We run a contract welding and repair service and build the equipment for our own depots.
We need a precision TIG welding lathe: it turns a round part under a torch to make girth seams.

1. Twelve a year. This is a premium machine: true seams and uptime matter more than price. Our shop cuts, machines, grinds and welds metal. We won't pay for dies, moulds or casting patterns, and one fitter assembles each lathe.
2. Parts are 400 to 1,000 mm long and up to 113 kg, with their centre of mass up to 50 mm off the axis. Seams are 80 to 300 mm in diameter and lie at least 80 mm from either end.
3. Parts arrive as two pieces, lightly tacked. The tacks must not carry the drive.
4. One end is held by our chucks and fixtures: 125 mm register, three M10 screws on a 140 mm circle. The other end has a thin cap with a 12 mm hole on the axis and a 13 mm hole 30 mm from it.
5. Welding speed is 100 to 300 mm/min on any diameter. Turning goes up to 20 rpm.
6. End thrust on the part is adjustable, up to 600 N.
7. The lathe itself may change the arc gap by no more than 0.2 mm in a turn.
8. Weld current is 200 A. None of it may pass through bearings or earth wires. Argon must reach the inside of the part while it turns.
9. The torch has a 20 mm barrel. It must tilt 30 degrees either way and back off 130 mm for inspection. Filler is 0.8 mm wire on 100 mm spools, fed at up to 2 m/min.
10. When the stop button is pressed, or air or power fails, the part stays clamped and nothing drifts.
11. Floor space is 3.0 x 1.2 m, height 2.1 m, mass 700 kg at most.
12. Our cabinet supplies 230 V, 24 V, weld current and control. The shop has air at 6 bar and argon.

# The design

**Two halves and a light tack**

The tacked joint sets the layout. If only one end drives, the tacks drag the other spindle round. So I drive both ends in step, each with its own servo, and make the two stocks from the same pieces. A free-running centre would be cheaper, but its drag would go through the tacks.

The worst torque comes from imbalance: 113 kg x 9.81 x 0.05 m = 55 N m. A 200 W servo with a 50:1 gearbox gives 29 N m. An 8 mm toothed belt, 24 to 72 teeth, triples that to 87 N m and brings 3,000 rpm down to 20. I rate the spindle at 70 N m for the belt's sake: 70 / 0.0917 m = 763 N of pull. The 120 N m peak pulls 1,309 N, and the belt grade bears 1,400 N, only 7% more, which its maker must confirm. Either motor therefore has the torque to turn the heaviest part alone. The motor hangs 240 mm below the spindle inside the housing, which is why the axis stands 414 mm above the deck.

With the power off, the imbalance turns the motor with 55 / 150 = 0.37 N m, and against shorted windings alone the part could creep round. Each servo therefore has a spring-applied brake of 0.6 N m, so either brake also has the torque to hold the heaviest part alone. With its brake the motor ends 9 mm short of the front plate.

The slowest case is 100 mm/min on a 300 mm seam, or 0.11 rpm. The motor then turns at 16 rpm, and how smoothly it does so must be tried.

Each spindle is hollow 304 stainless with a 38.1 mm bore, in two 30212 tapered roller bearings 246 mm apart. Half the part's weight, 554 N, on the extended centre loads the front bearing with 554 x 481 / 246 = 1.1 kN, which is little for a bearing rated at about 100 kN.

**Clamping on a turning axis**

The tail end must push, turn and feed argon. I let a 40 x 50 air cylinder turn with the spindle and push a ground quill in two bronze bushes. A fixed cylinder would need its own thrust bearing, and the argon would still need a rotary union. One three-passage union serves both cylinder ports and the gas. At 6 bar the thrust is 1,257 mm² x 0.6 = 754 N, and a regulator on the stock lowers it. A driver pin 30 mm off the axis enters the cap's second hole.

A burst hose could drop the part, so a pilot-operated check valve sits on the cylinder's clamping port. The clamp valve's middle position vents both lines, or trapped pilot air could hold the check valve open.

With that check valve alone, a stop during clamping would let the trapped air drive the quill on. Stopped at 25 mm with 6 bar behind it, it would reach the part at 44 mm with 7 x 25 / 44 - 1 = 3 bar, or 377 N on a hand in the gap. So the opening port has the same valve, and each is piloted from the other's line. A stop shuts both and traps air on both sides of the piston. Their throttles let the air ahead of the piston out slowly, so that it is still under pressure and holds the quill back. The pilots need 1 bar, so the thrust can be set from 126 N up. The heaviest part needs at least 554 x tan 30° = 320 N to stay on the 60 degree centre. The thrust is set before clamping, since the check valve keeps the pressure it has let in.

The quill is 42CrMo4, 29.95 mm across with a 9.5 mm bore. Fully out, its tip stands 182 mm beyond the middle of the front bush. Bending there is 554 N x 182 mm / 2,611 mm³ = 39 MPa. Sag matters more: 554 x 182² x 460 / (3 x 210,000 x 39,100) = 0.34 mm. It always points down, so it shifts the arc gap but shouldn't make it wobble. A thicker quill would need a larger spindle bore and larger bearings, so I accept the sag.

The tailstock slides on two size 15 rails, moved by a 500 mm cylinder with a spring-applied lock. The lock holds 2.5 kN against 754 N. Thrust tips the stock: 754 x 385 / 255 = 1.14 kN at each end, or 0.57 kN a carriage.

From the chuck jaws to the centre's tip this gives 550 to 1,095 mm. For 400 mm parts I could lengthen the rails and cylinder. Instead the headstock bolts down at a second station 200 mm nearer, which costs a few holes in the deck and gives 350 to 895 mm.

**Getting 200 A off the part**

Current leaves through the chuck alone. It then crosses the nose plate and spindle to a shrunk-on copper ring with two 125 A brushes, which bear 250 A. To keep it out of the rollers, each bearing cup sits in a 3 mm wall of phenolic laminate. The rubber belt and laminate mounts for brushes and union complete the insulation.

A second way out through the tail would lead past the quill's bronze bushes, and even with a braid beside them they could take a small share. So the tailstock has no weld cable. Its ring and brushes are the same as the headstock's and serve as spares, and the braid only keeps quill and spindle at one voltage.

The filler wire links the weld pool to the feed unit, which must therefore not be earthed. It stands on a plate of acetal, because laminate would split at the threads in the plate's edge. The shield of its cable is joined to earth in the cabinet only.

**Reaching the seam**

An overhead gantry would stand in the way of the hoist. I put a beam on two columns along one side of the deck instead. Its carriage moves the torch 896 mm on a 16 x 5 ball screw. The 500 N rating needs 0.44 N m at the screw at 90% efficiency, and motor, gearbox and belt give 3 N m. At mid-span 250 N bends the beam by about 0.01 mm. The beam is an open channel, though, so twist is the larger unknown, to be worked out before release.

On the carriage, an air-driven ram backs the torch off by 152 mm. A vertical slide sets the electrode from 5 to 157 mm above the axis. Its Tr10 x 2 screw has a lead angle of 4 degrees, under the friction angle of about 6 for greased bronze on steel, and holds itself, so it needs no brake. The torch tilts 45 degrees each way, and a slotted rail brings the tilted tip back over the seam.

**Making twelve a year**

A cast bed would need a pattern. The frame is welded from 100 mm square tube and carries a screwed-on steel deck, ground flat once it is in place. Both rail seats are milled in one set-up. Housing plates, beam and slides are milled from 6061 plate and bar, with edge holes drilled in jigs. Round parts are turned, sheet covers and guards are laser-cut, and some are then bent, which is bought in if the shop has no press brake. Guides, bearings, cylinders, drives and valves are catalogue parts that a depot can replace.

The fitter builds the frame, then the tailstock, then the headstock. He jacks and shims the headstock into line with the tailstock and dowels it there. Beam, carriage and torch follow. Brushes are changed through a cover in the housing's side. The leads of feeder, camera and height slide run in a 28 mm sleeve, with the torch lead kept apart. Hoses hang in loops long enough for both ends of travel.

**Check against the brief**

The model that follows doesn't yet have the driver's sprung pin, nor the centre's pilot or quill lock, asked for here, and that holds up its release.

- Length 400 to 1,000 mm: met, with the headstock at two stations.
- Seams 80 mm from either end: reach met. On a 1,000 mm part the torch comes to 67 mm from the tail end and 37 mm from the chuck end. Near the chuck the height slide's plate hangs over the work holder, 48 mm above the electrode. For an 80 mm seam the holder's radius must therefore stay under 90 mm, or under 130 mm with the torch lowered in its clamp. The buyer's fixtures have still to be checked against this.
- Seam diameter 80 to 300 mm: met. The largest needs 152 mm of electrode height with a 2 mm arc, and there is 157 mm.
- 113 kg, 50 mm off centre: spindle torque met, 70 against 55 N m. The 0.34 mm sag is the price. Driving through the tail isn't shown: with 55 N m on its one pin, the cap bears on the centre with 1,833 N, and the cone turns that into up to 1,833 x tan 30° = 1,058 N of push-back against 754 N of thrust. The centre needs a straight pilot for the cap's hole, or the quill a lock.
- Tacks free of the drive: missed with an unbalanced part. Both ends are driven, but the 12 mm pin has 1 mm of play in its hole, about 2 degrees. The controller must take that up first and then keep the spindles in step, which is to be tested. But imbalance reverses every turn, and nearly 55 N m then pulls on the tacks if most of the part lies on the tail's side of the seam. The driver needs a slim, sprung taper pin without play, flattened toward and away from the axis so that it lets purge gas out and doesn't push the part off centre. Its taper, guide and spring have still to be worked out and tried: the imbalance pushes on it with 55 / 0.03 = 1,833 N, which presses a blunt taper back, while a fine one may stick in the cap. Whether gearbox play and belt stretch still load the tacks is to be tested.
- Chuck and cap interfaces: met, with a 125 mm register, three M10 on 140 mm, a cone from 7 to 30 mm for the 12 mm hole and a 12 mm pin for the 13 mm one.
- Welding speed: to be tested at 0.11 rpm. 20 rpm: met.
- Thrust: met, 754 N against 600.
- Arc gap within 0.2 mm: to be tested. It depends on chuck, alignment and bushes.
- Current path: the spindles' rollers, the quill's bushes, the earth wires and the feed unit are kept out of it by layout, to be tested on every lathe. Argon: met through the union and the drilled centre.
- Tilt 45 degrees against 30, back-off 152 mm against 130: met. The clamp is bored for the 20 mm barrel. Wire: 55 rpm x π x 14.6 mm = 2.5 m/min against 2, from a 100 mm spool, met.
- Safe stop: to be tested for leakage, and for how far a moving quill creeps on. Air trapped behind the check valves keeps the part clamped, even if a hose bursts, once the push-back above is dealt with. The slide locks. Carriage and ram run level without a brake, so whether hoses or trapped air move them is to be tested too. Each spindle's brake holds 0.6 x 150 = 90 N m against 55.
- Size: met, about 2.6 x 0.91 m with stock and ram fully back, without the leads to the cabinet, and about 1.9 m high, within 3.0 x 1.2 x 2.1 m.
- Mass: estimated at 620 kg, to be weighed.
- Supplies: met, all drives and valves run on 230 V, 24 V or air at 6 bar.
- Price: not costed.

design.py (build123d, millimetres) builds the pieces and their assembly, and ends with product, the parts list, where each made piece names the folder of its shop programs. Its other words: bodies: what moves as one, the first standing still; joins: how the copies of a body hold; joints: a tree, each at 0 in the pose drawn; stops: copies that meet at the end of a range; couples: gears, screws, belts and cables; cables: drawn only; order: each copy with the way it comes from, and how far; show: about six seconds of the product at work; carries: the load of its use; yearly: how many are made in a year; spec: the ratings, loads, sizes and flows of such a product; drives: what moves each axis; tools: tool points with their payload; unit: two parts of one bought reducer or screw. Part 1 of 6:

FILE: design.py
"""Precision TIG welding lathe with a driven, air-clamping tailstock and a side-beam torch carriage."""
import math
from functools import cache
from typing import NamedTuple

from build123d import *


X, Y, Z = Vector(1, 0, 0), Vector(0, 1, 0), Vector(0, 0, 1)
LOW = (Align.CENTER, Align.CENTER, Align.MIN)
CUT = Mode.SUBTRACT

# ---------------------------------------------------------------- Standard sizes
G18, G14 = 9.73, 13.16  # ISO 228 pipe threads G1/8 and G1/4
PITCH = {3: 0.5, 4: 0.7, 5: 0.8, 6: 1, 8: 1.25, 10: 1.5, 12: 1.75, 16: 2, 24: 1.5, G18: 0.907, G14: 1.337}
CLEARANCE = {3: 3.4, 4: 4.5, 5: 5.5, 6: 6.6, 8: 9, 10: 11}
COUNTERBORE = {3: 6.5, 4: 8.2, 5: 9.8, 6: 11, 8: 15}
CAP_HEAD = {3: 5.5, 4: 7, 5: 8.5, 6: 10, 8: 13, 10: 16}
HEX_KEY = {3: 2.5, 4: 3, 5: 4, 6: 5, 8: 6, 10: 8}
SINK = 2.24  # ISO 10642 head diameter over thread diameter
CAP, BUTTON, FLUSH, GRUB = "ISO4762", "ISO7380", "ISO10642", "ISO4026"
INCH, T34, T12, T38, T316 = 25.4, 19.05, 12.7, 9.53, 4.76  # stock plate
SHEET, THIN = 1.9, 1.52  # stock sheet
PLAY, TIGHT = 0.05, 0.02  # off a pilot's diameter; on a bearing seat, m5
LEAD_IN = 0.4
DOWEL = (6, 20)  # ISO 2338
DOWEL_FITS = (DOWEL[0] - TIGHT, DOWEL[0] + TIGHT)
FIXED_BEARING, FLOATING_BEARING, LEAD_BEARING = (12, 28, 8), (10, 26, 8), (6, 19, 6)  # ISO 15: 6001, 6000 and 626
PROUD = 0.3  # a thrust bearing stands so far out of its seat, and its retainer clamps it
SQUEEZE = 0.2  # of an O-ring's cord
O_GROOVE = {1.5: 2, 2: 2.65}  # the groove's width for each cord


class Guide(NamedTuple):
    """A profile rail and its ball carriage."""
    width: float
    height: float
    waist: float
    pitch: float
    screw: int
    seat: float  # of the rail's screws, above its underside
    top: float  # of the carriage, above the rail's underside
    block: tuple  # length over the wipers, length of the steel, width
    holes: tuple  # pitch along, pitch across, thread depth


GUIDE = Guide(15, 15, 11, 60, 4, 9.7, 28, (61.4, 39.4, 34), (26, 26, 5))
MINI = Guide(15, 10, 12.6, 40, 3, 5.5, 16, (42.1, 26.7, 32), (20, 25, 4))


class Drive(NamedTuple):
    """A toothed belt and its two pulleys; the driven pulley is the large one."""
    pitch: float
    width: float
    teeth: int
    large: int
    small: int
    land: float  # inside the pitch line
    back: float  # outside the pitch line
    tooth: tuple  # half a tooth: along the belt, depth below the land
    groove: tuple  # depth, width at the mouth, width at the bottom

    def radius(self, teeth):
        return teeth * self.pitch / (2 * math.pi)

    @property
    def centres(self):
        step, c = self.radius(self.large) - self.radius(self.small), self.teeth * self.pitch / 4
        for _ in range(20):
            lean = math.asin(step / c)
            c = ((self.teeth - (self.large + self.small) / 2) * self.pitch / 2 - step * lean) / math.cos(lean)
        return c

    @property
    def lean(self):
        return math.asin((self.radius(self.large) - self.radius(self.small)) / self.centres)

    @property
    def phases(self):
        """The angle of one belt tooth on each pulley."""
        top, run = math.pi / 2 - self.lean, self.centres * math.cos(self.lean)
        return (math.degrees(top + self.pitch / 2 / self.radius(self.large)),
                math.degrees(top + (run - self.pitch / 2) / self.radius(self.small)))


class Bolts(NamedTuple):
    """One screwed joint: both pieces take their holes from it, and the assembly its screws."""
    name: str
    d: int
    length: float
    grip: float  # from under the head to the tapped piece
    way: Vector  # the way the screws point
    seats: list  # where the heads bear
    sunk: float = 0  # depth of the counterbore
    head: str = CAP
    washer: float = 0  # its thickness

    def moved(self, frame):
        return self._replace(way=toward(frame, self.way), seats=[spot(frame, s) for s in self.seats])


class Dowels(NamedTuple):
    """Pins that locate two pieces: pressed into the first, a slip fit in the second."""
    name: str
    way: Vector  # from the first piece into the second
    places: list  # on the face between them


def spot(frame, point):
    return (frame * Pos(Vector(point))).position


def toward(frame, way):
    return spot(frame, way) - frame.position


def aim(at, way):
    return Plane(origin=at, z_dir=way).location


def polar(r, angle, y):
    """A point about the Y axis, its angle from +Z toward +X."""
    return Vector(r * math.sin(math.radians(angle)), y, r * math.cos(math.radians(angle)))


def circle_of(count, d, y, first=0, centre=(0, 0, 0)):
    return [polar(d / 2, first + 360 * k / count, y) + Vector(centre) for k in range(count)]


def grid(xs, ys, zs):
    return [Vector(x, y, z) for x in xs for y in ys for z in zs]


def about(middle, half):
    return (middle - half, middle + half)


def row(first, pitch, count):
    return [first + pitch * k for k in range(count)]


def pairs(middles, pitch):
    return [v for m in middles for v in about(m, pitch / 2)]


# ---------------------------------------------------------------- Bed: x across from the spindle axis, y along, z from the floor
DECK_Z = 830
DECK_X, DECK_Y, DECK_CORNER = (-567, 233), (-297, 1928), 20
TUBE, TUBE_WALL, TUBE_R = 100, 4, 8  # the frame's square tube
BACKBONE_WALL, BACKBONE_R = 6, 12  # thick enough to tap
BACKBONE_X, BACKBONE_Y = (-467, 133), (-160, 1790)
LEG_Y, CROSS_Y, TIE_Z = (-60, 1690), (-60, 480, 1150, 1690), 220
FOOT_PLATE, FOOT_Z, FOOT_STUD, VENT = 120, 60, 16, 6.5
DECK_T = 12.4  # ground from 12.7 plate
FRAME_TOP = DECK_Z - DECK_T
CROSS_L = BACKBONE_X[1] - BACKBONE_X[0] - TUBE
LEG_L = FRAME_TOP - TUBE - FOOT_Z - T34
RAIL_X, RAIL_Y, RAIL_PLATE_X = about(0, 134), (-292, 598), about(0, 177)
RAIL_HOLES = row(-277, GUIDE.pitch, 15)
PLATE_Z, RAIL_SEAT = DECK_Z + T12, (GUIDE.width + 1, 1.5)  # seat: width, depth; each rail lies against its -X shoulder
RAIL_Z = PLATE_Z - RAIL_SEAT[1]
SPARE_HOLES = [*grid([0], (-90, -190, -261, -282), [PLATE_Z]), *grid(about(0, 163), (-250, 150, 550), [PLATE_Z])]
STOP, STOP_X, STOP_Y = (44, 30, 40), about(0, 100), -277

# ---------------------------------------------------------------- Stocks: origin on the axis at the outboard face, y toward the work
STOCK_W, STOCK_L, STOCK_TOP, STOCK_LOW = 340, 354, 170, -375
LIP = 3.4  # the side plates hide the edges of top, base and front
OUTER = STOCK_W / 2
INNER, LIP_X = OUTER - INCH, OUTER - LIP
FLOOR, CEILING, FRONT_Y = STOCK_LOW + INCH, STOCK_TOP - INCH, STOCK_L - INCH
PLATE_X = about(0, LIP_X - 0.1)
EDGE_X = about(0, (INNER + LIP_X) / 2)
AXIS_Z = RAIL_Z + GUIDE.top - STOCK_LOW
HEAD_Y, HEAD_STEP = 1884, 200  # for short work the headstock is bolted down one step nearer
BLOCK_Y = (45, 300)
RISER_L, RISER_EAR, RISER_HOLE, EAR_X = 312, (66, 22), 11, 52  # ear: reach from the riser's middle, thickness
SHIM_T, SHIM_W = 0.46, 60  # changed to suit when the spindles are lined up
ON_DECK = DECK_Z - AXIS_Z
WALL_Y = (100, 100 + T34)
CLEAT_X, CLEAT_Z = INNER - INCH / 2, FLOOR + INCH / 2
CLEAT_POST, CLEAT_PIN_Z = (18, 2 * INCH), FLOOR + 1.5 * INCH  # the post at each end: length, height
ACCESS_Y, ACCESS_Z, ACCESS_EDGE = (104, 262), about(0, 115), 10
WINDOW_Y, WINDOW_Z = (121, 240), about(0, 95)
COVER_HOLE = 270
PLUG_AT, WELD_AT = Vector(-OUTER, 210, -303), Vector(-OUTER, 157, -305)
PLUG_HOLE, WELD_THREAD, BEVEL = 20, 24, 2
SPIN = 23

BORE, JOURNAL, SEAL_D, PULLEY_SEAT = 38.1, 60, 70, 55
CUP, BEARING_T, CUP_T, CONE_T = 110, 23.75, 19, 22  # tapered roller bearing 30212, ISO 355
SEAL = (SEAL_D, 90, 10)
CARTRIDGE_D, CARTRIDGE_FLANGE, CARTRIDGE_PCD, CARTRIDGE_T, CARTRIDGE_IN = 130, 170, 150, 12, -28
CUP_BACK = -16  # from the wall's outer face
LINER_D, LINER_Y, LINER_FIT = 116, (CUP_BACK - 3, CUP_BACK + CUP_T + 3), (0.04, 0.08)  # tight on the cup and in the cartridge
CONE_BACK, CAP_OUT = CUP_BACK + BEARING_T, 2 * CARTRIDGE_T
SPACER_OUT, NUT = CAP_OUT + 2, (80, 11)  # locknut KM12, M60 x 2
SPINDLE_Y, THREAD_Y, RELIEF = (9, 418), (57, 77), (57, 5)
REAR_SEAT, FRONT_SEAT, WAIST, WAIST_Y = JOURNAL, JOURNAL + TIGHT, JOURNAL - 1, (224, 337)  # the rear seat is js5, a push fit on which the locknut slides its cone
PULLEY_Y, KEY = (27, THREAD_Y[0]), (16, 7, 28, 4.5)  # key: width, height, length, depth in the shaft
BUSH, BUSH_OVER, BUSH_RELIEF = (30, 40, 30), 0.04, 40.5  # as sold, bore and outside are both so much over size
BUSH_Y = (110, SPINDLE_Y[1] - BUSH[2])
NOSE_D, NOSE_Y, REGISTER = 160, (412, 434), (125, 4)  # DIN 6350 chuck register
FLANGE_D, FLANGE_PCD, FLANGE_HOLE, FLANGE_BORE = 292, 241, 17, 70
FLANGE_Y = (-3 - T38, -3)
HUB_D, HUB_PCD, HUB_FIRST = 135, 114, -16
HUB_Y = FLANGE_Y[0] - 12
COLLAR_D, COLLAR_RECESS, PURGE_Y, PURGE_HOLE = 130, 58, 3, 9
PURGE_ANGLE = -60
RING_D, RING_BORE, RING_Y, FLAG_Y = 90, REAR_SEAT - 0.06, (146, 222), 135  # the ring is shrunk on at 200 C
INSULATOR_X, INSULATOR_Y = (-122, -70), (WALL_Y[1], WALL_Y[1] + INCH)
HOME_X, HOME_L, HOME_NUT_X = -JOURNAL / 2 - 8, 80, -106  # the nut lies in a notch that faces the window
HOLDER_X, HOLDER_Y, HOLDER_Z = (-100, -47), (INSULATOR_Y[1], 212), about(0, 30)
BRUSH, BRUSH_R, BRUSH_Y, BRUSH_BACK = 25, 6.5, (162, 194), -70
SPRING = dict(wire=1.6, outer=24.5, active_coils=6, free_length=52, fitted_length=BRUSH_BACK - HOLDER_X[0])
SPINDLE_BELT = Drive(8, 20, 110, 72, 24, 0.69, 1.55, ((0.96, 3.17), (1.77, 2.61), (2.37, 1.56), (2.9, 0)), (3.6, 6.2, 4))
MOTOR_Z, MOTOR_Y, BRACKET_Y = -SPINDLE_BELT.centres, 74, 60
GEARBOX_D, GEARBOX_PILOT, GEARBOX_PCD = 80, 60, 70  # the usual size 80 planetary face
BRACKET, TENSION = (148, 100, 98), 8  # over the ears, height, boss
BOARD, BOARD_HOLES, BOARD_T, BOARD_LIFT = (70, 50), (62, 42), 1.6, 10
BOARD_AT = Plane(origin=(-95, WALL_Y[1] + BOARD_LIFT, 102), x_dir=X, z_dir=Y).location  # under the top plate, by the window
VALVE_AT = Pos(105, 34, FLOOR) * Rot(0, 0, 90)  # clear of the belt, so that it lifts out at the top
VALVE_PORTS, VALVE_T, VALVE_HALF, COIL_END, COIL_Z, COIL_PLUG = row(-18, 18, 3), 22, 33, 57, 14, 30
CABLE_HOLE, CABLE_HOLE_AT = 25, Vector(VALVE_AT.position.X, WALL_Y[0], -331)
STOCK_EARTH = Pos(-95, 275, FLOOR) * Rot(0, 0, -90)
PORT_X, PORT_Y, PORT_Z = row(-66, 22, 3), 22, STOCK_LOW - 11
PORT_BLOCK_L, CHECK_L, PRESSURE_L, PRESSURE_CABLE = 36, 16, 55, Vector(PORT_X[0], 125, FLOOR)

CYLINDER_CAP, CYLINDER_SQUARE, CYLINDER_PILOT, CYLINDER_BORE, CYLINDER_ROD = 54, 38, 35, 40, 16  # ISO 15552, bore 40
QUILL_STROKE, CYLINDER_TURN = 50, 45
CYLINDER_END = HUB_Y - 105 - QUILL_STROKE
PILOT_CHECK_H = 40  # from the quill cylinder's port to the pilot port of its check valve
QUILL_D, QUILL_BORE, QUILL_Y = BUSH[0] - PLAY, 9.5, (HUB_Y + 30, 495)
QUILL_TAIL, QUILL_FLATS, SOCKET, GAS_Y = (22, 41), (24, 11), (16, 16), 36  # diameter and end; width and length; diameter and depth
QUILL_KEY_Y, BLADE, KEY_HEAD = 267, (8, 40, 11), (16, 66, 27.5, 6)  # width, length, floor of its slot; the head's thickness
QUILL_SLOT = (QUILL_KEY_Y - QUILL_STROKE / 2, BLADE[0] + PLAY, BLADE[1] + QUILL_STROKE + 2)  # middle, width, length
GLAND_Y, GLAND_FLOOR, GLAND_STEP, GLAND_PORT = (HUB_Y + 20.1, BUSH_Y[0] - 0.1), 0.5, 10, 18  # between the cylinder's pilot and the rear bush
GLAND_BORES, GLAND_SEAL_Y = (CYLINDER_ROD + 0.5, QUILL_TAIL[0] + 3, BUSH[0] + 0.3), (-2, 104)
ROD_SEAL, QUILL_SEAL, CENTRE_SEAL = (CYLINDER_ROD, 1.5), (BUSH[0], 2), (13, 1.5)  # O-rings: bore, cord
DRIVER, DRIVER_R, DRIVER_PIN = (36, 88, 20), 30, (12, 50)  # width, length, thickness; its pin stands level with the centre's tip
DRIVER_Y = about(QUILL_Y[1], DRIVER[2] / 2)
LUG_T, BRAID_R, BRAID_ANGLE = 3, 48, 120
BRAID_LOOP = 83  # about the axis; 300 long, the braid bends on four diameters with the quill out
CENTRE_D, CENTRE_L, CENTRE_TIP, CENTRE_BORES = 30, 30, 7, (6, 4.5)
CENTRE_CONE = (CENTRE_D - CENTRE_TIP) / 2 / math.tan(math.radians(30))
CENTRE_SHANK, CENTRE_STUD, CENTRE_SEAL_Y = (SOCKET[0] - 0.01, -25), (-45, -29), -15  # from its shoulder
TIP_Y = DRIVER_Y[1] + CENTRE_L
ROD_M, ROD_PITCH, ROD_DEPTH = 12, 1.25, 27  # ISO 15552 rod thread
ADAPTER_D, ADAPTER_STEP, ADAPTER_Y, ADAPTER_SEAT = (82, 72, 65), -205, -250, -243
UNION, UNION_Y, UNION_PORTS, ROTOR_PORTS_Y = (48, 38), (-368, -287), (-354, -330, -300), -270
ROTOR_D, ROTOR_ANGLES = 36, (PURGE_ANGLE, 60, 180)
BAR_X, BAR_Y, BAR_H = -OUTER - T38, (-345, 92), 20
PIPE_D, PIPE_BORE, PIPE_SPIGOT, PIPE_FLOAT, PIPE_NUT, PIPE_WASHER = 17, 9, 14, 1, 5, 2
PIPE_END = BAR_X - PIPE_FLOAT
REGULATOR_AT, REGULATOR_PORT_Z, REGULATOR_PORT_Y = Vector(-236, -288, 5), 31, about(0, 34)
BRACKET_T = 3.04

STOCK_TRAVEL = (STOP_Y + STOP[1] / 2 + SHEET, 240)
SLIDE_AXIS_Z, SLIDE_Y = DECK_Z + 29, (630, 1300)
FLOAT, ROD_NUT, FLOAT_POCKET = (30, 40, 18), 6, (40, 6)  # floating joint: diameter, length, stud; its room in the base
FLOAT_Y = FRONT_Y - 11 - FLOAT[1]
LUG_Y = (FLOAT_Y - INCH, FLOAT_Y)
# The slide, retract and lock valves, their manifold and its dump valve
DECK_VALVES = [Pos(x, y, DECK_Z) * Rot(0, 0, turn) for x, y, turn in ((95, 1150, 90), (-345, 980, 0), (-120, 1130, 90), (-300, 1260, 90), (-380, 1420, 180))]
DECK_CLIP = Pos(-440, 1060, DECK_Z) * Rot(0, 0, 90)  # holds the sleeve at the middle of the carriage's travel
DECK_EARTH = Pos(-530, 1000, FRAME_TOP) * Rot(0, 180, 0)
CHUCK_L, JAW_STEP, WORK_D, WORK_L, SEAM = 65, 10, 101.6, 610, 110

# ---------------------------------------------------------------- Beam: x and y as on the bed, z from the spindle axis
COLUMN_X, COLUMN_Y, COLUMN = -394, (433, 1527), (50, 100, 4)
COLUMN_FOOT_X, COLUMN_FOOT_T, COLUMN_HEAD_X, COLUMN_PLATE_Y = (-520, -281), 38.1, (-427, -246), about(0, 62)
GUSSET = (80, 130)
COLUMN_HEAD_T = 18  # faced from 19.05 plate after welding
BEAM_X, BEAM_Y, BEAM_Z = (-318, -245), (400, 1560), (-45, 69)
COLUMN_H = AXIS_Z + BEAM_Z[0] - DECK_Z
SCREW_X, SCREW_Z, CHANNEL = -275, 12, (56, 54)  # channel: depth, width
BEAM_RAIL_Z, BEAM_RAIL_Y, BEAM_RAIL_HOLES = about(SCREW_Z, 39), (402, 1558), row(440, GUIDE.pitch, 19)
DRIVE_X, DRIVE_Y, DRIVE_Z = (-418, -196), (BEAM_Y[0] - T34, BEAM_Y[0]), (BEAM_Z[0], 56)
BELT_COVER_X, BELT_COVER_Y = (DRIVE_X[0], -236), 342
CARRIAGE_BELT = Drive(3, 9, 106, 60, 30, 0.38, 0.8, ((0.35, 1.15), (0.65, 0.94), (0.88, 0.55), (1.1, 0)), (1.3, 2.3, 1.5))
FEED_MOTOR_X, FEED_MOTOR_Y, FEED_BELT_Y = SCREW_X - CARRIAGE_BELT.centres, DRIVE_Y[0] + 7, 363
FIXED_Y = DRIVE_Y[0] - PROUD
SCREW_Y = (FIXED_Y + 2 * FIXED_BEARING[2], BEAM_Y[1] + 2)  # the ball screw's shoulders
SCREW_JOURNAL = 27.3  # from the near shoulder to the pulley
SCREW_RELIEF, BALL_NUT_D, FEED_PILOT = 23, 28, 22
BUFFER_X, BUFFER_Z, BUFFER = -209, -12, 20
MOTOR_COVER_END, BEAM_COVER_X = 700, (BEAM_X[0] - 2, -221)
GUARD_Y, GUARD_Z = (DRIVE_Y[0], BEAM_Y[1] + T34), (BEAM_Z[0] - 7, BEAM_Z[1])
BEAM_BOARD_AT = Pos(BEAM_X[0] - BOARD_LIFT, 650, 5) * Plane(origin=(0, 0, 0), x_dir=Y, z_dir=-X).location
BEAM_EARTH = Plane(origin=(BEAM_X[0], 770, -28), x_dir=-Z, z_dir=-X).location
COVER_STAY = Vector(BEAM_X[0], MOTOR_COVER_END - 8, 35)

# ---------------------------------------------------------------- Carriage and torch: as the beam, y from the carriage's middle
CARRIAGE_Y, CARRIAGE_TRAVEL = 1090, (-558, 338)
CARRIAGE_X = (BEAM_X[1] + GUIDE.top, BEAM_X[1] + GUIDE.top + T34)
CARRIAGE_HALF, CARRIAGE_BLOCKS, NUT_HALF, NUT_Z = 110, about(0, 78), 20, about(SCREW_Z, 24)
SENSE_GAP, OVERRUN = 1, 1  # of the limit switches: to what they see, and past the range until they trip
# The nut bracket slides over the carriage's limit switches, so that an overrun ends on a buffer
LIMITS = [Vector(-290, CARRIAGE_Y + stop + math.copysign(NUT_HALF + OVERRUN, stop), NUT_Z[0] - SENSE_GAP) for stop in CARRIAGE_TRAVEL]
LIMIT_HOLES = [*LIMITS, LIMITS[1] - Y * HEAD_STEP]  # the far switch moves with the headstock
TROUGH_X, TROUGH_Y, TROUGH_Z, TROUGH_FLOOR = (-478, CARRIAGE_X[1]), about(0, 66), (86, 137), 111
RETRACT_Z, RETRACT_TRAVEL = 120, (-74, 78)
RAM_RAIL_X, RAM_RAIL_Y, RAM_RAIL_HOLES, RAM_BLOCKS = (-477, -199), about(0, 41), row(-458, GUIDE.pitch, 5), (-371, -309)
RAM_X, RAM_Z = (-405, -214), (TROUGH_FLOOR + GUIDE.top, TROUGH_FLOOR + GUIDE.top + T12)
RAM_SWITCHES = grid((-462, -214), [RAM_RAIL_Y[1] + GUIDE.block[2] / 2 + SENSE_GAP], [127])  # they see the ram's carriages at each end
RETRACT_L, RETRACT_PORT, RETRACT_ROD, YOKE_NUT = 68 + RETRACT_TRAVEL[1] - RETRACT_TRAVEL[0], 11, (10, 22), 5  # ISO 6432, bore 25
RETRACT_ROD_X = TROUGH_X[0] - 28 - RETRACT_TRAVEL[1]  # where its thread starts
AIR_HOLES_X = (TROUGH_X[0] + RETRACT_PORT, TROUGH_X[0] + RETRACT_L + 14)
TIE_ROD_D, TIE_ROD_Z, YOKE_X = 10, sum(RAM_Z) / 2, RETRACT_ROD_X - YOKE_NUT - 1
UPRIGHT_Y = (42, 42 + T34)
HEAD_Z, ARC_TRAVEL = (206, 246), (-74, 78)
HEAD_MID = sum(HEAD_Z) / 2
SLIDE_PLATE_X, SLIDE_PLATE_Y, SLIDE_PLATE_Z = (-100, -100 + T12), (-46, 62), (127, 380)
ARC_RAIL_Y, ARC_RAIL_HOLES, ARC_SENSOR_Y = -14, row(144, MINI.pitch, 5), -38
HEAD_FACE = SLIDE_PLATE_X[0] - MINI.top
LEAD_X, LEAD_Y, LEAD_NUT_D, ARC_PILOT = -115, 24, 14, 25
MOTOR_BLOCK_X, MOTOR_BLOCK_Y, MOTOR_BLOCK_Z = (-149, SLIDE_PLATE_X[0]), about(LEAD_Y, 38), (HEAD_Z[1] - ARC_TRAVEL[0] + 2 * OVERRUN, SLIDE_PLATE_Z[1])
LEAD_Z = MOTOR_BLOCK_Z[0] + 3  # the lead screw's shoulder, under its bearing
LEAD_WASHER = (3.2, 9, 0.8)  # ISO 7093: two of them clamp the bearing's outer ring
LEAD_RECESS_X, LEAD_RECESS_Y = (LEAD_X - 14, SLIDE_PLATE_X[1]), about(LEAD_Y, 19)  # sinks their screws behind the block's stop face
ARC_LIMIT_HOLE = 11  # its edge lies on the limit switch's axis at each end of the range
ARC_MOTOR_Z = SLIDE_PLATE_Z[1] + T38
# Two crossed pins stop an overrun upward, the motor block on the head one downward
TRAVEL_PIN, TRAVEL_PIN_IN = (DOWEL[0], 24), 10
HEAD_PIN = Vector(-110, UPRIGHT_Y[0], HEAD_Z[1] - 6)
PLATE_PIN = Vector(SLIDE_PLATE_X[0], UPRIGHT_Y[0] + 7, HEAD_PIN.Z - TRAVEL_PIN[0] - ARC_TRAVEL[1] - 2 * OVERRUN)
# The swivel arm slides across on two pins in the cross rail's slot, and the torch up and down in its clamp
CROSS_RAIL_Y, CROSS_Z, CROSS_TRAVEL = (SLIDE_PLATE_Y[0] - T12, SLIDE_PLATE_Y[0]), 183, (-60, 45)
CROSS_KNOB, CROSS_PIN, CROSS_PIN_X = Vector(26, CROSS_RAIL_Y[1], CROSS_Z), (8, 20), about(26, 15)
ARM_Y = (CROSS_RAIL_Y[0] - T12, CROSS_RAIL_Y[0])
CLAMP_Y = ARM_Y[0] - THIN
PIVOT, SHIELD_PIVOT = Vector(-48, ARM_Y[1], 146), Vector(42, ARM_Y[1], 158)
TORCH_X, TORCH_Y, TORCH_D, TORCH_TIP, TORCH_L = -RETRACT_TRAVEL[1], -90, 20, 79, 179
BARREL, GUIDE_RING = (38, 157), (40, 49)  # above the electrode's tip; the barrel ends in a collar
CLAMP_X, CLAMP_Z, CLAMP_GAP, CLAMP_LOBE = about(TORCH_X, 22), (164, 196), 1, 13  # the lobe reaches so far round the pivot
TORCH_TRAVEL = (CLAMP_Z[1] - TORCH_TIP - BARREL[1], CLAMP_Z[0] - TORCH_TIP - GUIDE_RING[1])
KNOB_SPACER, KNOB_STUDS, KNOB_WASHER = 20, (50, 25), 1.6  # the tilt knob stands clear of the clamp; studs of the tilt and cross knobs
SHIELD_Y, SHIELD_Z, SHIELD_BAR = (-150, CLAMP_Y), (SHIELD_PIVOT.Z - 66, SHIELD_PIVOT.Z + 8), 16
SHIELD_X = SHIELD_PIVOT.X + SHIELD_BAR / 2
TILT, SHIELD_SWING = (-45, 45), (0, 150)
SHIELD_LEAN = 45  # the lowered shield leans out, and so passes over the largest work as the ram strokes
STOP_PIN, STOP_R, STOP_SLOT = (DOWEL[0], 16, 4), 14.5, (6.4, 5)  # pin: diameter, length, stand-out; slot: width, depth
STOP_ANGLES = (90, 180)  # of the torch's and the shield's stop pin, from +X toward +Z
BOARD_PLUGS = (-15, 2, 19)  # first sensor, controller, second sensor
COUPLING_Z, COUPLING_SCREWS, COUPLING_BORES = (341, 371), (346, 366), (LEAD_BEARING[0], 8)
COUPLING_SPACER = (6.2, 10, COUPLING_Z[0] - LEAD_Z - LEAD_BEARING[2])  # shuts the bearing's inner ring in under the coupling
FEEDER_OUTLINE = [(-384, RAM_Z[1]), (-272, RAM_Z[1]), (-272, 237), (-393, 222)]
FEEDER_Y, FEEDER_COVER_Y = about(0, T38 / 2), -44
FEEDER_LEAN = 7
FEEDER_AT = Pos(-329, FEEDER_Y[0], 189) * Rot(0, -FEEDER_LEAN, 0)
WIRE_Y, WIRE_Z, FEED_PINION = -16, 6, 14.6  # the wire's line in the feed unit, and its pinion
SPOOL_AT = Vector(-222, UPRIGHT_Y[1], 224)  # high enough to pass over the headstock
SPOOL, SPOOL_WOUND, SPOOL_PIN, SPOOL_WASHER = (100, 45, 16.5), 86, (16, 70, 12, 18, 24, 11), 3  # ISO 544 spool S100 on an ISO 7379 screw
DRAG_SPRING = dict(wire=2, outer=22.5, active_coils=4, free_length=31, fitted_length=SPOOL_PIN[1] - SPOOL[1] - 2 * SPOOL_WASHER)
CLIP_AT, CLIP_STAY, SLEEVE_D = Vector(-232, UPRIGHT_Y[1], 298), 60, 28  # holds the tower's sleeve
LEAD_CLIP, TORCH_LEAD_D = Pos(-235, -41, RAM_Z[1]) * Rot(0, 0, 180), 14  # keeps the torch's lead, 35 mm2 inside its gas hose, away from the signal leads
POST_X, POST_Y, POST_D, POST_Z = -216, 27, 22, (228, 583)
TIE_W, TIE_T, POST_TIES, PIPE_TIE, CAMERA_LEAD_D = 5, 1.3, (439, 545), -134, 4
CAMERA_AT, CAMERA_AIM = Vector(-118, -390, 476), Vector(TORCH_X, TORCH_Y, TORCH_TIP)
MAST_X, MAST_Z = (-212, -187), (275, 530)
WASHER_D, PIVOT_HOLES, SHIELD_PIN = 22, (6, 8.2), (8, 20, 6, 11, 13, 5.5)  # the shield's pin is an ISO 7379 screw
# Outlines, as x, z and the corner's radius
UPRIGHT_OUTLINE = [(-268, RAM_Z[1]), (RAM_X[1], RAM_Z[1]), (-166, 200, 10), (-131, 200, 3), (-131, HEAD_Z[1], 3), (-160, HEAD_Z[1], 7), (-160, 278, 4),
                   (MAST_X[1], 278, 7), (MAST_X[1], 322, 4), (-240, 322, 6), (-268, 275, 10)]
CROSS_RAIL_OUTLINE = [(-103, 155, 3), (-76, 155, 3), (-76, 170, 7), (102, 170, 6), (102, 196, 6), (-76, 196, 7), (-76, 236, 6), (-103, 236, 3)]
ARM_OUTLINE = [(-64, 131, 12), (66, 131, 20), (66, 196, 6), (-4, 196, 6), (-30, 170, 20), (-64, 170, 8)]
FEEDER_POCKET = [(-380, 156, 26), (-276, 156, 26), (-276, 232, 24), (-388, 218, 22)]

# ---------------------------------------------------------------- Where each sub-assembly stands
BED = Location()
BEAM = TAIL = Pos(0, 0, AXIS_Z)
HEAD = Pos(0, HEAD_Y, AXIS_Z) * Rot(0, 0, 180)
STOCKS = [TAIL, HEAD]
SPINDLES = [stock * Rot(0, SPIN, 0) for stock in STOCKS]
ROTOR, CYLINDER_AT = SPINDLES[0], Rot(0, CYLINDER_TURN, 0)
REAR, FRONT = Pos(0, WALL_Y[0], 0) * Rot(0, 0, 180), Pos(0, STOCK_L, 0)
CARTRIDGES = [stock * end for stock in STOCKS for end in (FRONT, REAR)]
COLUMNS = [Pos(0, y, DECK_Z) for y in COLUMN_Y]
RISERS = [Pos(x, sum(BLOCK_Y) / 2, 0) * Rot(0, 0, turn) for x, turn in zip(RAIL_X[::-1], (0, 180))]
FEET = [Pos(0, y, SLIDE_AXIS_Z) * Rot(0, 0, turn) for y, turn in zip(SLIDE_Y, (0, 180))]
CARRIAGE = Pos(0, CARRIAGE_Y, AXIS_Z)
SPINDLE_DRIVE = Plane(origin=(0, sum(PULLEY_Y) / 2, 0), x_dir=-Z, z_dir=Y).location
CARRIAGE_DRIVE = Plane(origin=(SCREW_X, FEED_BELT_Y, SCREW_Z), x_dir=-X, z_dir=Y).location
SPINDLE_MOTOR = Pos(0, MOTOR_Y, MOTOR_Z)
FEED_MOTOR = Pos(FEED_MOTOR_X, FEED_MOTOR_Y, SCREW_Z)
BRAID_LUGS = [Plane(origin=polar(BRAID_R, BRAID_ANGLE, NOSE_Y[1] + REGISTER[1]), x_dir=polar(1, BRAID_ANGLE - 90, 0), z_dir=Y).location,
              Plane(origin=(0, DRIVER_Y[0], -DRIVER_R), x_dir=-X, z_dir=-Y).location]

# ---------------------------------------------------------------- Screwed joints; all screws on turning pieces take medium thread locker
DECK_BOLTS = Bolts("Deck screw", 6, 20, DECK_T, -Z, grid(BACKBONE_X, row(200, 390, 5), [DECK_Z]), head=FLUSH)
RAIL_PLATE_BOLTS = Bolts("Rail plate screw", 6, 20, T12, -Z, grid(STOP_X, (-245, 150, 549), [PLATE_Z]))
RAIL_BOLTS = Bolts("Rail screw", 4, 16, GUIDE.seat, -Z, grid(RAIL_X, RAIL_HOLES, [RAIL_Z + GUIDE.seat]))
STOP_BOLTS = Bolts("Stop screw", 8, 45, STOP[2] - 7, -Z, grid(STOP_X, [STOP_Y], [PLATE_Z + STOP[2] - 7]), 7)
RISER_GRIP = SHIM_T + RISER_EAR[1] + 1.6
RISER_BOLTS = Bolts("Riser screw", 8, 35, RISER_GRIP, -Z, grid([EAR_X], about(0, HEAD_STEP / 2), [ON_DECK + RISER_GRIP]), washer=1.6)
JACK_BOLTS = Bolts("Jack screw", 8, 25, 0, -Z, grid([EAR_X], about(0, 142), [ON_DECK + 25]), head=GRUB)  # they lift the headstock to change a shim
FOOT_BOLTS = Bolts("Cylinder foot screw", 6, 25, 15, -Z, grid(about(0, 42), [-T34 / 2], [DECK_Z - SLIDE_AXIS_Z + 15]))
SLIDE_BOLTS = Bolts("Slide cylinder screw", 6, 30, T34, Y, grid(about(0, CYLINDER_SQUARE / 2), [-T34], about(0, CYLINDER_SQUARE / 2)))
VALVE_BOLTS = Bolts("Valve screw", 4, 30, VALVE_T, -Z, [Vector(-27, -6, VALVE_T), Vector(27, 6, VALVE_T)])
EARTH_BOLTS = Bolts("Earth screw", 6, 12, 1.7, -Z, [Z * 1.7])  # through a toothed washer and a ring terminal, into bare metal
BOARD_BOLTS = Bolts("Board screw", 3, 20, BOARD_T + BOARD_LIFT, -Z, grid(about(0, BOARD_HOLES[0] / 2), about(0, BOARD_HOLES[1] / 2), [BOARD_T]))

BASE_BOLTS = Bolts("Base screw", 4, 16, 12, -Z, grid(pairs(RAIL_X, GUIDE.holes[1]), pairs(BLOCK_Y, GUIDE.holes[0]), [STOCK_LOW + 12]), INCH - 12)
HEADSTOCK_BOLTS = BASE_BOLTS._replace(name="Headstock screw", length=20)  # longer, for the threads in the aluminium risers
LUG_BOLTS = Bolts("Lug screw", 8, 30, 16, -Z, grid(about(0, 20), [sum(LUG_Y) / 2], [STOCK_LOW + 16]), INCH - 16)
PORT_BOLTS = Bolts("Port block screw", 5, 25, 16, -Z, grid(about(PORT_X[1], 42), [PORT_Y], [STOCK_LOW + 16]), INCH - 16)
CLEAT_BOLTS = Bolts("Cleat screw", 8, 40, INCH, -Z, grid(about(0, CLEAT_X), (183, 270), [FLOOR + INCH]))
SIDE_BOLTS = [Bolts(name, 8, 40, INCH, X * side, grid([side * (INNER - INCH)], (152, 300), [CLEAT_Z]))
              for name, side in (("Service side screw", -1), ("Plain side screw", 1))]
WALL_BOLTS = Bolts("Wall screw", 8, 35, T34, Y, grid(about(0, CLEAT_X), [WALL_Y[0]], [CLEAT_Z]))
FRONT_BOLTS = Bolts("Front screw", 8, 30, 16, -Y, [*grid(EDGE_X, [FRONT_Y + 16], row(-305, 135, 4)),
                                                   *grid(about(0, 60), [FRONT_Y + 16], [FLOOR - INCH / 2])], INCH - 16)
TOP_BOLTS = Bolts("Top screw", 8, 30, 16, -Z, [*grid(EDGE_X, row(40, 130, 3), [CEILING + 16]),
                                               *grid(row(-100, 100, 3), [sum(WALL_Y) / 2], [CEILING + 16])], INCH - 16)
COVER_BOLTS = Bolts("End cover screw", 4, 10, SHEET, Y, [*grid(row(-157.5, 105, 4), [-SHEET], [156]),
                                                         *grid(about(0, 157.5), [-SHEET], row(-341, 108, 4))], head=BUTTON)
ACCESS_BOLTS = Bolts("Access cover screw", 5, 10, SHEET, X, grid([-OUTER - SHEET], (ACCESS_Y[0] + ACCESS_EDGE, ACCESS_Y[1] - ACCESS_EDGE), row(-107, 107, 3)), head=BUTTON)
SOCKET_BOLTS = Bolts("Socket screw", 3, 10, 3, X, [PLUG_AT + v for v in grid([-3], about(0, 24), [0])])
CARTRIDGE_BOLTS = Bolts("Cartridge screw", 6, 30, CAP_OUT - 6.5, -Y, circle_of(6, CARTRIDGE_PCD, CAP_OUT - 6.5), 6.5)
INSULATOR_BOLTS = Bolts("Insulator screw", 6, 35, 18, -Y, grid([-113], [INSULATOR_Y[0] + 18], about(0, 33)), INCH - 18, washer=1.6)
HOLDER_BOLTS = Bolts("Holder screw", 6, 25, 14, Y, grid([-80], [INSULATOR_Y[1] - 14], about(0, 22)), INCH - 14, washer=1.6)
BRUSH_BOLTS = Bolts("Brush cap screw", 8, 16, T316, X, grid([HOLDER_X[0] - T316], [sum(BRUSH_Y) / 2], about(0, 21)))
GEARBOX_BOLTS = Bolts("Gearbox screw", 6, 16, 7, Y, circle_of(4, GEARBOX_PCD, -7, 45), MOTOR_Y - BRACKET_Y - 7)
BRACKET_BOLTS = Bolts("Motor bracket screw", 8, 30, 13.6, Y, grid(about(0, 62), [WALL_Y[0] - 13.6], about(MOTOR_Z, 33)), washer=1.6)
PULLEY_BOLTS = Bolts("Pulley screw", 6, 16, 4, Y, [Vector(0, PULLEY_Y[0] - MOTOR_Y - 4, 0)])
NOSE_BOLTS = Bolts("Nose screw", 6, 25, 13, -Y, circle_of(6, 55, SPINDLE_Y[1] + 13), 7)
COLLAR_BOLTS = Bolts("Collar screw", 4, 20, 12, Y, circle_of(6, 47.5, SPINDLE_Y[0] - 12, 30))
KEY_BOLTS = Bolts("Quill key screw", 4, 12, KEY_HEAD[3], -Z, grid([0], about(QUILL_KEY_Y, 26), [KEY_HEAD[2] + KEY_HEAD[3]]))
BRAID_BOLTS = Bolts("Braid screw", 8, 16, LUG_T, -Z, [Z * LUG_T])  # through a cable lug, into bare metal
FLAG_BOLTS = Bolts("Flag screw", 6, 8, 0, -Z, [Vector(0, FLAG_Y, REAR_SEAT / 2)])
HUB_BOLTS = Bolts("Hub screw", 6, 35, FLANGE_Y[1] - HUB_Y, Y, circle_of(3, HUB_PCD, HUB_Y, HUB_FIRST))
FLANGE_BOLTS = Bolts("Flange screw", 6, 20, T38, Y, circle_of(3, HUB_PCD, FLANGE_Y[0], HUB_FIRST))
CHUCK_BOLTS = Bolts("Chuck screw", 10, 70, 54, -Y, circle_of(3, 140, NOSE_Y[1] + 54, 60))
CYLINDER_BOLTS = Bolts("Quill cylinder screw", 6, 20, 8, -Y, circle_of(4, CYLINDER_SQUARE * math.sqrt(2), HUB_Y + 8), 8)
ADAPTER_BOLTS = Bolts("Adapter screw", 6, 50, 38, Y, circle_of(4, CYLINDER_SQUARE * math.sqrt(2), CYLINDER_END - 38), 33)
ROTOR_BOLTS = Bolts("Union screw", 4, 12, 4, Y, circle_of(4, 56, ADAPTER_SEAT - 4, -SPIN))
BAR_BOLTS = Bolts("Side bar screw", 6, 20, T38, X, grid([BAR_X], (33, 82), [0]), head=FLUSH)
REGULATOR_BOLTS = Bolts("Regulator bracket screw", 5, 12, BRACKET_T, X, grid([BAR_X - BRACKET_T], about(REGULATOR_AT.Y, 14), [-5]), head=BUTTON)

COLUMN_BOLTS = Bolts("Column screw", 10, 50, COLUMN_FOOT_T, -Z, grid((-500, -298), about(0, 38), [COLUMN_FOOT_T]))
BEAM_BOLTS = Bolts("Beam screw", 8, 35, COLUMN_HEAD_T, Z, grid((-305, -272), about(0, 20), [COLUMN_H - COLUMN_HEAD_T]))
BEAM_RAIL_BOLTS = Bolts("Beam rail screw", 4, 20, GUIDE.seat, -X, grid([BEAM_X[1] + GUIDE.seat], BEAM_RAIL_HOLES, BEAM_RAIL_Z))
END_BOLTS = [Bolts(name, 6, 25, 12, Y * way, grid((-288, -255), [y - 12 * way], (-27, 47)), T34 - 12)
             for name, y, way in (("Drive plate screw", BEAM_Y[0], 1), ("End plate screw", BEAM_Y[1], -1))]
RETAINER_BOLTS = Bolts("Retainer screw", 4, 10, BRACKET_T + PROUD, Y, grid(about(SCREW_X, 16), [FIXED_Y - BRACKET_T], about(SCREW_Z, 16)), head=BUTTON)
FEED_MOTOR_BOLTS = Bolts("Carriage motor screw", 4, 12, 7, Y, circle_of(4, 36, -7, 45), head=BUTTON)
BELT_COVER_BOLTS = Bolts("Belt cover screw", 4, 40, 32, Y, grid((-410, -244), [DRIVE_Y[0] - 32], (-37, 48)), 7)
MOTOR_COVER_BOLTS = Bolts("Motor cover screw", 4, 8, THIN, -Z, grid((-395, -335), [sum(DRIVE_Y) / 2], [DRIVE_Z[1] + THIN]), head=BUTTON)
STAY_BOLTS = Bolts("Cover stay screw", 6, 10, THIN, X, [Vector(DRIVE_X[0] - THIN, COVER_STAY.Y, COVER_STAY.Z)], head=BUTTON)
BEAM_COVER_BOLTS = Bolts("Beam cover screw", 4, 8, THIN, -Z, grid([-290], row(440, 270, 5), [BEAM_Z[1] + THIN]), head=BUTTON)
GUARD_BOLTS = Bolts("Guard screw", 4, 10, THIN, -X, grid([DRIVE_X[1] + THIN], (GUARD_Y[0] + T34 / 2, GUARD_Y[1] - T34 / 2), (-32, 44)), head=BUTTON)
NUT_BOLTS = Bolts("Ball nut screw", 5, 20, 10, Y, [polar(19, a, -NUT_HALF - 10) + Vector(SCREW_X, 0, SCREW_Z) for a in (0, 45, 135, 180, 225, 315)])
CARRIAGE_BOLTS = Bolts("Carriage screw", 4, 16, 12, -X, grid([CARRIAGE_X[0] + 12], pairs(CARRIAGE_BLOCKS, GUIDE.holes[0]), pairs(BEAM_RAIL_Z, GUIDE.holes[1])), T34 - 12)
NUT_BRACKET_BOLTS = Bolts("Nut bracket screw", 6, 25, 12, -X, grid([CARRIAGE_X[0] + 12], about(0, 11), about(SCREW_Z, 14)), T34 - 12)
TROUGH_BOLTS = Bolts("Trough screw", 6, 30, 18, -Z, grid([sum(CARRIAGE_X) / 2], (-53, -25, 25, 53), [TROUGH_Z[0] + 18]), 7)
RAM_RAIL_BOLTS = Bolts("Ram rail screw", 4, 20, GUIDE.seat, -Z, grid(RAM_RAIL_HOLES, RAM_RAIL_Y, [TROUGH_FLOOR + GUIDE.seat]))
NOSE_PLATE_BOLTS = Bolts("Cylinder plate screw", 6, 25, T12, X, grid([TROUGH_X[0] - T12], (-56, -27, 27, 56), [97]))
RAM_BOLTS = Bolts("Ram screw", 4, 12, 8, -Z, grid(pairs(RAM_BLOCKS, GUIDE.holes[0]), pairs(RAM_RAIL_Y, GUIDE.holes[1]), [RAM_Z[0] + 8]), T12 - 8)
YOKE_BOLTS = Bolts("Yoke screw", 6, 20, T38, X, [Vector(YOKE_X - T38, 0, TIE_ROD_Z)], head=BUTTON)
UPRIGHT_BOLTS = Bolts("Upright screw", 6, 20, 6, Z, grid((-256, -226), [sum(UPRIGHT_Y) / 2], [RAM_Z[1] - 6]), T12 - 6)
FEEDER_BOLTS = Bolts("Feeder plate screw", 4, 16, 7, Z, grid((-362, -296), [0], [RAM_Z[1] - 7]), T12 - 7)
FEED_UNIT_BOLTS = Bolts("Feed unit screw", 4, 12, 5, Y, grid(about(0, 34), [-5], [-14]))
FEEDER_COVER_BOLTS = Bolts("Feeder cover screw", 4, 40, 33, Y, [Vector(x, FEEDER_Y[0] - 33, z) for x, z in ((-378, 159), (-279, 229), (-385, 216), (-279, 159))], 7)
HEAD_BOLTS = Bolts("Slide head screw", 6, 25, 12, -Y, grid((-161, -142), [UPRIGHT_Y[0] + 12], about(HEAD_MID, 11)), T34 - 12)
ARC_BLOCK_BOLTS = Bolts("Arc carriage screw", 3, 16, 13, X, grid([HEAD_FACE - 13], about(ARC_RAIL_Y, MINI.holes[1] / 2), about(HEAD_MID, MINI.holes[0] / 2)), 7)
ARC_RAIL_BOLTS = Bolts("Arc rail screw", 3, 12, MINI.seat, X, grid([SLIDE_PLATE_X[0] - MINI.seat], [ARC_RAIL_Y], ARC_RAIL_HOLES))
LEAD_NUT_BOLTS = Bolts("Lead nut screw", 3, 10, 4, Z, grid([LEAD_X], about(LEAD_Y, 11), [HEAD_Z[0] - 4]))
LEAD_BEARING_BOLTS = Bolts("Lead bearing screw", 3, 8, LEAD_WASHER[2] + PROUD, Z, grid([LEAD_X], about(LEAD_Y, 12.5), [LEAD_Z - LEAD_WASHER[2]]), head=BUTTON)
MOTOR_BLOCK_BOLTS = Bolts("Motor block screw", 5, 16, 7, -X, grid([SLIDE_PLATE_X[0] + 7], about(LEAD_Y, 21), (332, 358)), T12 - 7)
ARC_MOTOR_BOLTS = Bolts("Arc motor screw", 4, 10, 5, Z, grid(about(LEAD_X, 14), about(LEAD_Y, 14), [ARC_MOTOR_Z - 5]), T38 - 5)
MOTOR_PLATE_BOLTS = Bolts("Motor plate screw", 4, 16, T38, -Z, grid((-143, sum(SLIDE_PLATE_X) / 2), about(LEAD_Y, 32), [ARC_MOTOR_Z]))
CROSS_RAIL_BOLTS = Bolts("Cross rail screw", 5, 16, 7, Y, grid([sum(SLIDE_PLATE_X) / 2], [CROSS_RAIL_Y[1] - 7], (164, 226)), T12 - 7)
CLAMP_BOLTS = Bolts("Torch clamp screw", 5, 30, 16 + CLAMP_GAP / 2, Y, grid(about(TORCH_X, 16), [TORCH_Y - 16], about(sum(CLAMP_Z) / 2, 10)))
SHIELD_BOLTS = Bolts("Shield screw", 4, 10, SHEET, -X, grid([SHIELD_X + SHEET], (-135, -95), [SHIELD_PIVOT.Z]), head=BUTTON)
POST_FOOT_BOLTS = Bolts("Post foot screw", 6, 35, 23, Y, grid((-253, -238), [UPRIGHT_Y[0] - 23], [POST_Z[0] - 11]), 7)
POST_BOLTS = Bolts("Post screw", 8, 35, 22, Z, [Vector(POST_X, POST_Y, POST_Z[0] - 22)])
MAST_BOLTS = Bolts("Mast screw", 6, 25, T12, -Y, grid([sum(MAST_X) / 2], [UPRIGHT_Y[1] + T12], (285, 310)))
CLIP_BOLTS = Bolts("Sleeve clip screw", 6, 12, 3, -Z, [Z * 3])

# Dowelled joints
# The cleats carry both bearing plates on dowels whose holes are reamed in the same set-up as the cartridges' seats
CLEAT_DOWELS = Dowels("Cleat dowel", Z, grid(about(0, CLEAT_X), (167, 318), [FLOOR]))
WALL_DOWELS = Dowels("Wall dowel", -Y, grid(about(0, CLEAT_X), [WALL_Y[1]], [CLEAT_PIN_Z]))
RISER_DOWELS = Dowels("Riser dowel", Z, [Vector(EAR_X, 60, ON_DECK)])  # reamed through ear and deck once the spindles are in line
TOP_DOWELS = Dowels("Top dowel", Z, grid(about(0, 50), [sum(WALL_Y) / 2], [CEILING]))
FRONT_DOWELS = Dowels("Front dowel", Y, grid(about(0, CLEAT_X), [FRONT_Y], [CLEAT_PIN_Z]))
END_DOWELS = [Dowels(name, Y * way, grid([-309], [y], about(SCREW_Z, 27))) for name, y, way in (("Drive plate dowel", BEAM_Y[0], -1), ("End plate dowel", BEAM_Y[1], 1))]
TROUGH_DOWELS = Dowels("Trough dowel", Z, grid([sum(CARRIAGE_X) / 2], about(0, 39), [TROUGH_Z[0]]))
HEAD_DOWELS = Dowels("Slide head dowel", -Y, grid((-161, -142), [UPRIGHT_Y[0]], [HEAD_MID]))


# ---------------------------------------------------------------- Features, for use inside a BuildPart
def block(xs, ys, zs, mode=Mode.ADD):
    with Locations((sum(xs) / 2, sum(ys) / 2, sum(zs) / 2)):
        Box(*(abs(b - a) for a, b in (xs, ys, zs)), mode=mode)


def rods(d, starts, way, length, mode=Mode.ADD):
    with Locations(*[aim(s, way) for s in starts]):
        Cylinder(d / 2, length, align=LOW, mode=mode)


def holes(d, starts, way, depth):
    rods(d, starts, way, depth, CUT)


def tap_drill(d, pitch=None):
    return round(d - (pitch or PITCH[d]) + 0.01, 1)


def threads(d, starts, way, depth, pitch=None):
    """Blind tapped holes: the thread, and the tap drill two pitches deeper."""
    holes(d, starts, way, depth)
    holes(tap_drill(d, pitch), starts, way, depth + 2 * (pitch or PITCH[d]))


def seat(d, start, way, depth):
    """A fitting bore with its lead-in."""
    holes(d, [start], way, depth)
    with Locations(aim(start, way)):
        Cone(d / 2 + LEAD_IN, d / 2, LEAD_IN, align=LOW, mode=CUT)

def clear(bolts):
    """The holes that a joint's screws pass through, with their counterbores or countersinks."""
    holes(CLEARANCE[bolts.d], bolts.seats, bolts.way, bolts.grip)
    if bolts.sunk:
        floors = [Vector(s) + bolts.way * bolts.washer for s in bolts.seats]
        holes(2 * bolts.d + 1 if bolts.washer else COUNTERBORE[bolts.d], floors, -bolts.way, bolts.sunk + bolts.washer)
    if bolts.head == FLUSH:
        with Locations(*[aim(s, bolts.way) for s in bolts.seats]):
            Cone(SINK * bolts.d / 2, 0, SINK * bolts.d / 2, align=LOW, mode=CUT)


def tap(bolts, through=0):
    """The tapped holes of a joint: blind, or through a plate of that thickness."""
    starts = [Vector(s) + bolts.way * bolts.grip for s in bolts.seats]
    if through:
        holes(bolts.d, starts, bolts.way, through)
    else:
        threads(bolts.d, starts, bolts.way, math.ceil(bolts.length - bolts.grip + 1.6 * PITCH[bolts.d]))


def press_holes(dowels):
    holes(DOWEL_FITS[0], dowels.places, -dowels.way, DOWEL[1] / 2 + 2)


def slip_holes(dowels):
    holes(DOWEL_FITS[1], dowels.places, dowels.way, DOWEL[1] / 2 + 2)


def across(y):
    """The plane square to Y that a sketch in (x, z) is drawn on; it extrudes toward -Y."""
    return Plane.XZ.offset(-y)


def panel(plane, us, vs, r=0):
    with BuildSketch(plane) as sketch:
        with Locations((sum(us) / 2, sum(vs) / 2)):
            Rectangle(us[1] - us[0], vs[1] - vs[0])
        if r:
            fillet(sketch.vertices(), r)
    return sketch.sketch


def shape(plane, corners):
    """A polygon; a third number rounds that corner."""
    with BuildSketch(plane) as sketch:
        with BuildLine():
            Polyline(*[c[:2] for c in corners], close=True)
        make_face()
        for u, v, r in (c for c in corners if len(c) > 2):
            fillet(sketch.vertices().sort_by_distance((u, v, 0))[0], r)
    return sketch.sketch


def slots(plane, centres, length, width, turn=0):
    with BuildSketch(plane) as sketch:
        with Locations(*centres):
            SlotOverall(length, width, rotation=turn)
    return sketch.sketch


def half_section(corners, plane=Plane.XY):
    """Half the section of a round piece, as (diameter, length along the axis); a third number chamfers that corner."""
    flat, points = [Vector(c[0] / 2, c[1]) for c in corners], []
    for k, (corner, here) in enumerate(zip(corners, flat)):
        near = (flat[k - 1], flat[(k + 1) % len(flat)])
        points += [here + (n - here).normalized() * corner[2] for n in near] if len(corner) > 2 else [here]
    return shape(plane, [(p.X, p.Y) for p in points])


def round_y(*corners, mode=Mode.ADD):
    revolve(half_section(corners), Axis.Y, mode=mode)


def round_z(*corners, mode=Mode.ADD):
    revolve(half_section(corners, Plane.XZ), Axis.Z, mode=mode)


def seal_groove(ring, y, sealed, inside):
    """The groove of an O-ring about the Y axis that seals on the given diameter."""
    floor, (near, far) = sealed + (1 if inside else -1) * 2 * (1 - SQUEEZE) * ring[1], about(y, O_GROOVE[ring[1]] / 2)
    round_y((sealed, near), (floor, near), (floor, far), (sealed, far), mode=CUT)


def keyseat(y, width, length, floor):
    """A round-ended slot along the Y axis, open toward +Z."""
    extrude(slots(Plane.XY.offset(floor), [(0, y)], length, width, 90), JOURNAL, mode=CUT)


def hexagon(flats, at, way, length, mode=Mode.ADD):
    with BuildSketch(Plane(origin=at, z_dir=way)) as sketch:
        RegularPolygon(flats / 2, 6, major_radius=False)
    extrude(sketch.sketch, length, mode=mode)


def angle_section(plane, corner, ends, t):
    """A sheet bent once, with an inner radius of its thickness: its outer corner, and where its two legs end."""
    (u, v), (end_u, end_v) = corner, ends
    in_u, in_v = u + math.copysign(t, end_u - u), v + math.copysign(t, end_v - v)
    return shape(plane, [(u, v, 2 * t), (end_u, v), (end_u, in_v), (in_u, in_v, t), (in_u, end_v), (u, end_v)])


def tube_section(plane, us, vs, wall, r):
    return panel(plane, us, vs, r) - panel(plane, (us[0] + wall, us[1] - wall), (vs[0] + wall, vs[1] - wall), r - wall)


# ---------------------------------------------------------------- Bed
def make_backbone():
    with BuildPart() as part:
        extrude(tube_section(across(BACKBONE_Y[1]), about(0, TUBE / 2), (-TUBE, 0), BACKBONE_WALL, BACKBONE_R), BACKBONE_Y[1] - BACKBONE_Y[0])
        holes(DECK_BOLTS.d, [(0, s.Y, 0) for s in DECK_BOLTS.seats if s.X == BACKBONE_X[0]], -Z, BACKBONE_WALL)
    return part.part


def vented_tube(length):
    with BuildPart() as part:
        extrude(tube_section(Plane.XY, about(0, TUBE / 2), about(0, TUBE / 2), TUBE_WALL, TUBE_R), length)
        holes(VENT, [(-TUBE / 2, 0, length / 2)], X, TUBE_WALL)  # vent for welding
    return part.part


def make_cross_tube():
    return vented_tube(CROSS_L)


def make_leg():
    return vented_tube(LEG_L)


def make_foot_plate():
    with BuildPart() as part:
        extrude(panel(Plane.XY, about(0, FOOT_PLATE / 2), about(0, FOOT_PLATE / 2), 10), T34)
        holes(FOOT_STUD, [(0, 0, 0)], Z, T34)  # M16 for the levelling foot
    return part.part


def make_deck():
    stations = [Pos(0, -step, 0) * HEAD * riser for step in (0, HEAD_STEP) for riser in RISERS]
    with BuildPart() as part:
        extrude(panel(Plane.XY.offset(FRAME_TOP), DECK_X, DECK_Y, DECK_CORNER), DECK_T)
        clear(DECK_BOLTS)
        for bolts, frames in ((RAIL_PLATE_BOLTS, [BED]), (RISER_BOLTS, stations), (FOOT_BOLTS, FEET), (COLUMN_BOLTS, COLUMNS), (VALVE_BOLTS, DECK_VALVES),
                              (EARTH_BOLTS, [DECK_EARTH]), (CLIP_BOLTS, [DECK_CLIP])):
            for frame in frames:
                tap(bolts.moved(frame), DECK_T)
        holes(DOWEL_FITS[0], [spot(station, RISER_DOWELS.places[0]) for station in stations], -Z, DECK_T)
    return part.part


def make_rail_plate():
    with BuildPart() as part:
        extrude(panel(Plane.XY.offset(DECK_Z), RAIL_PLATE_X, RAIL_Y, 2), T12)
        for x in RAIL_X:
            block((x - GUIDE.width / 2, x - GUIDE.width / 2 + RAIL_SEAT[0]), RAIL_Y, (RAIL_Z, PLATE_Z), CUT)
        clear(RAIL_PLATE_BOLTS)
        tap(RAIL_BOLTS, T12)
        tap(STOP_BOLTS, T12)
        holes(6, SPARE_HOLES, -Z, T12)  # M6 for tooling
    return part.part


def make_stop_block():
    with BuildPart() as part:
        Box(*STOP, align=LOW)
        clear(STOP_BOLTS._replace(seats=[(0, 0, STOP_BOLTS.grip)]))
    return part.part
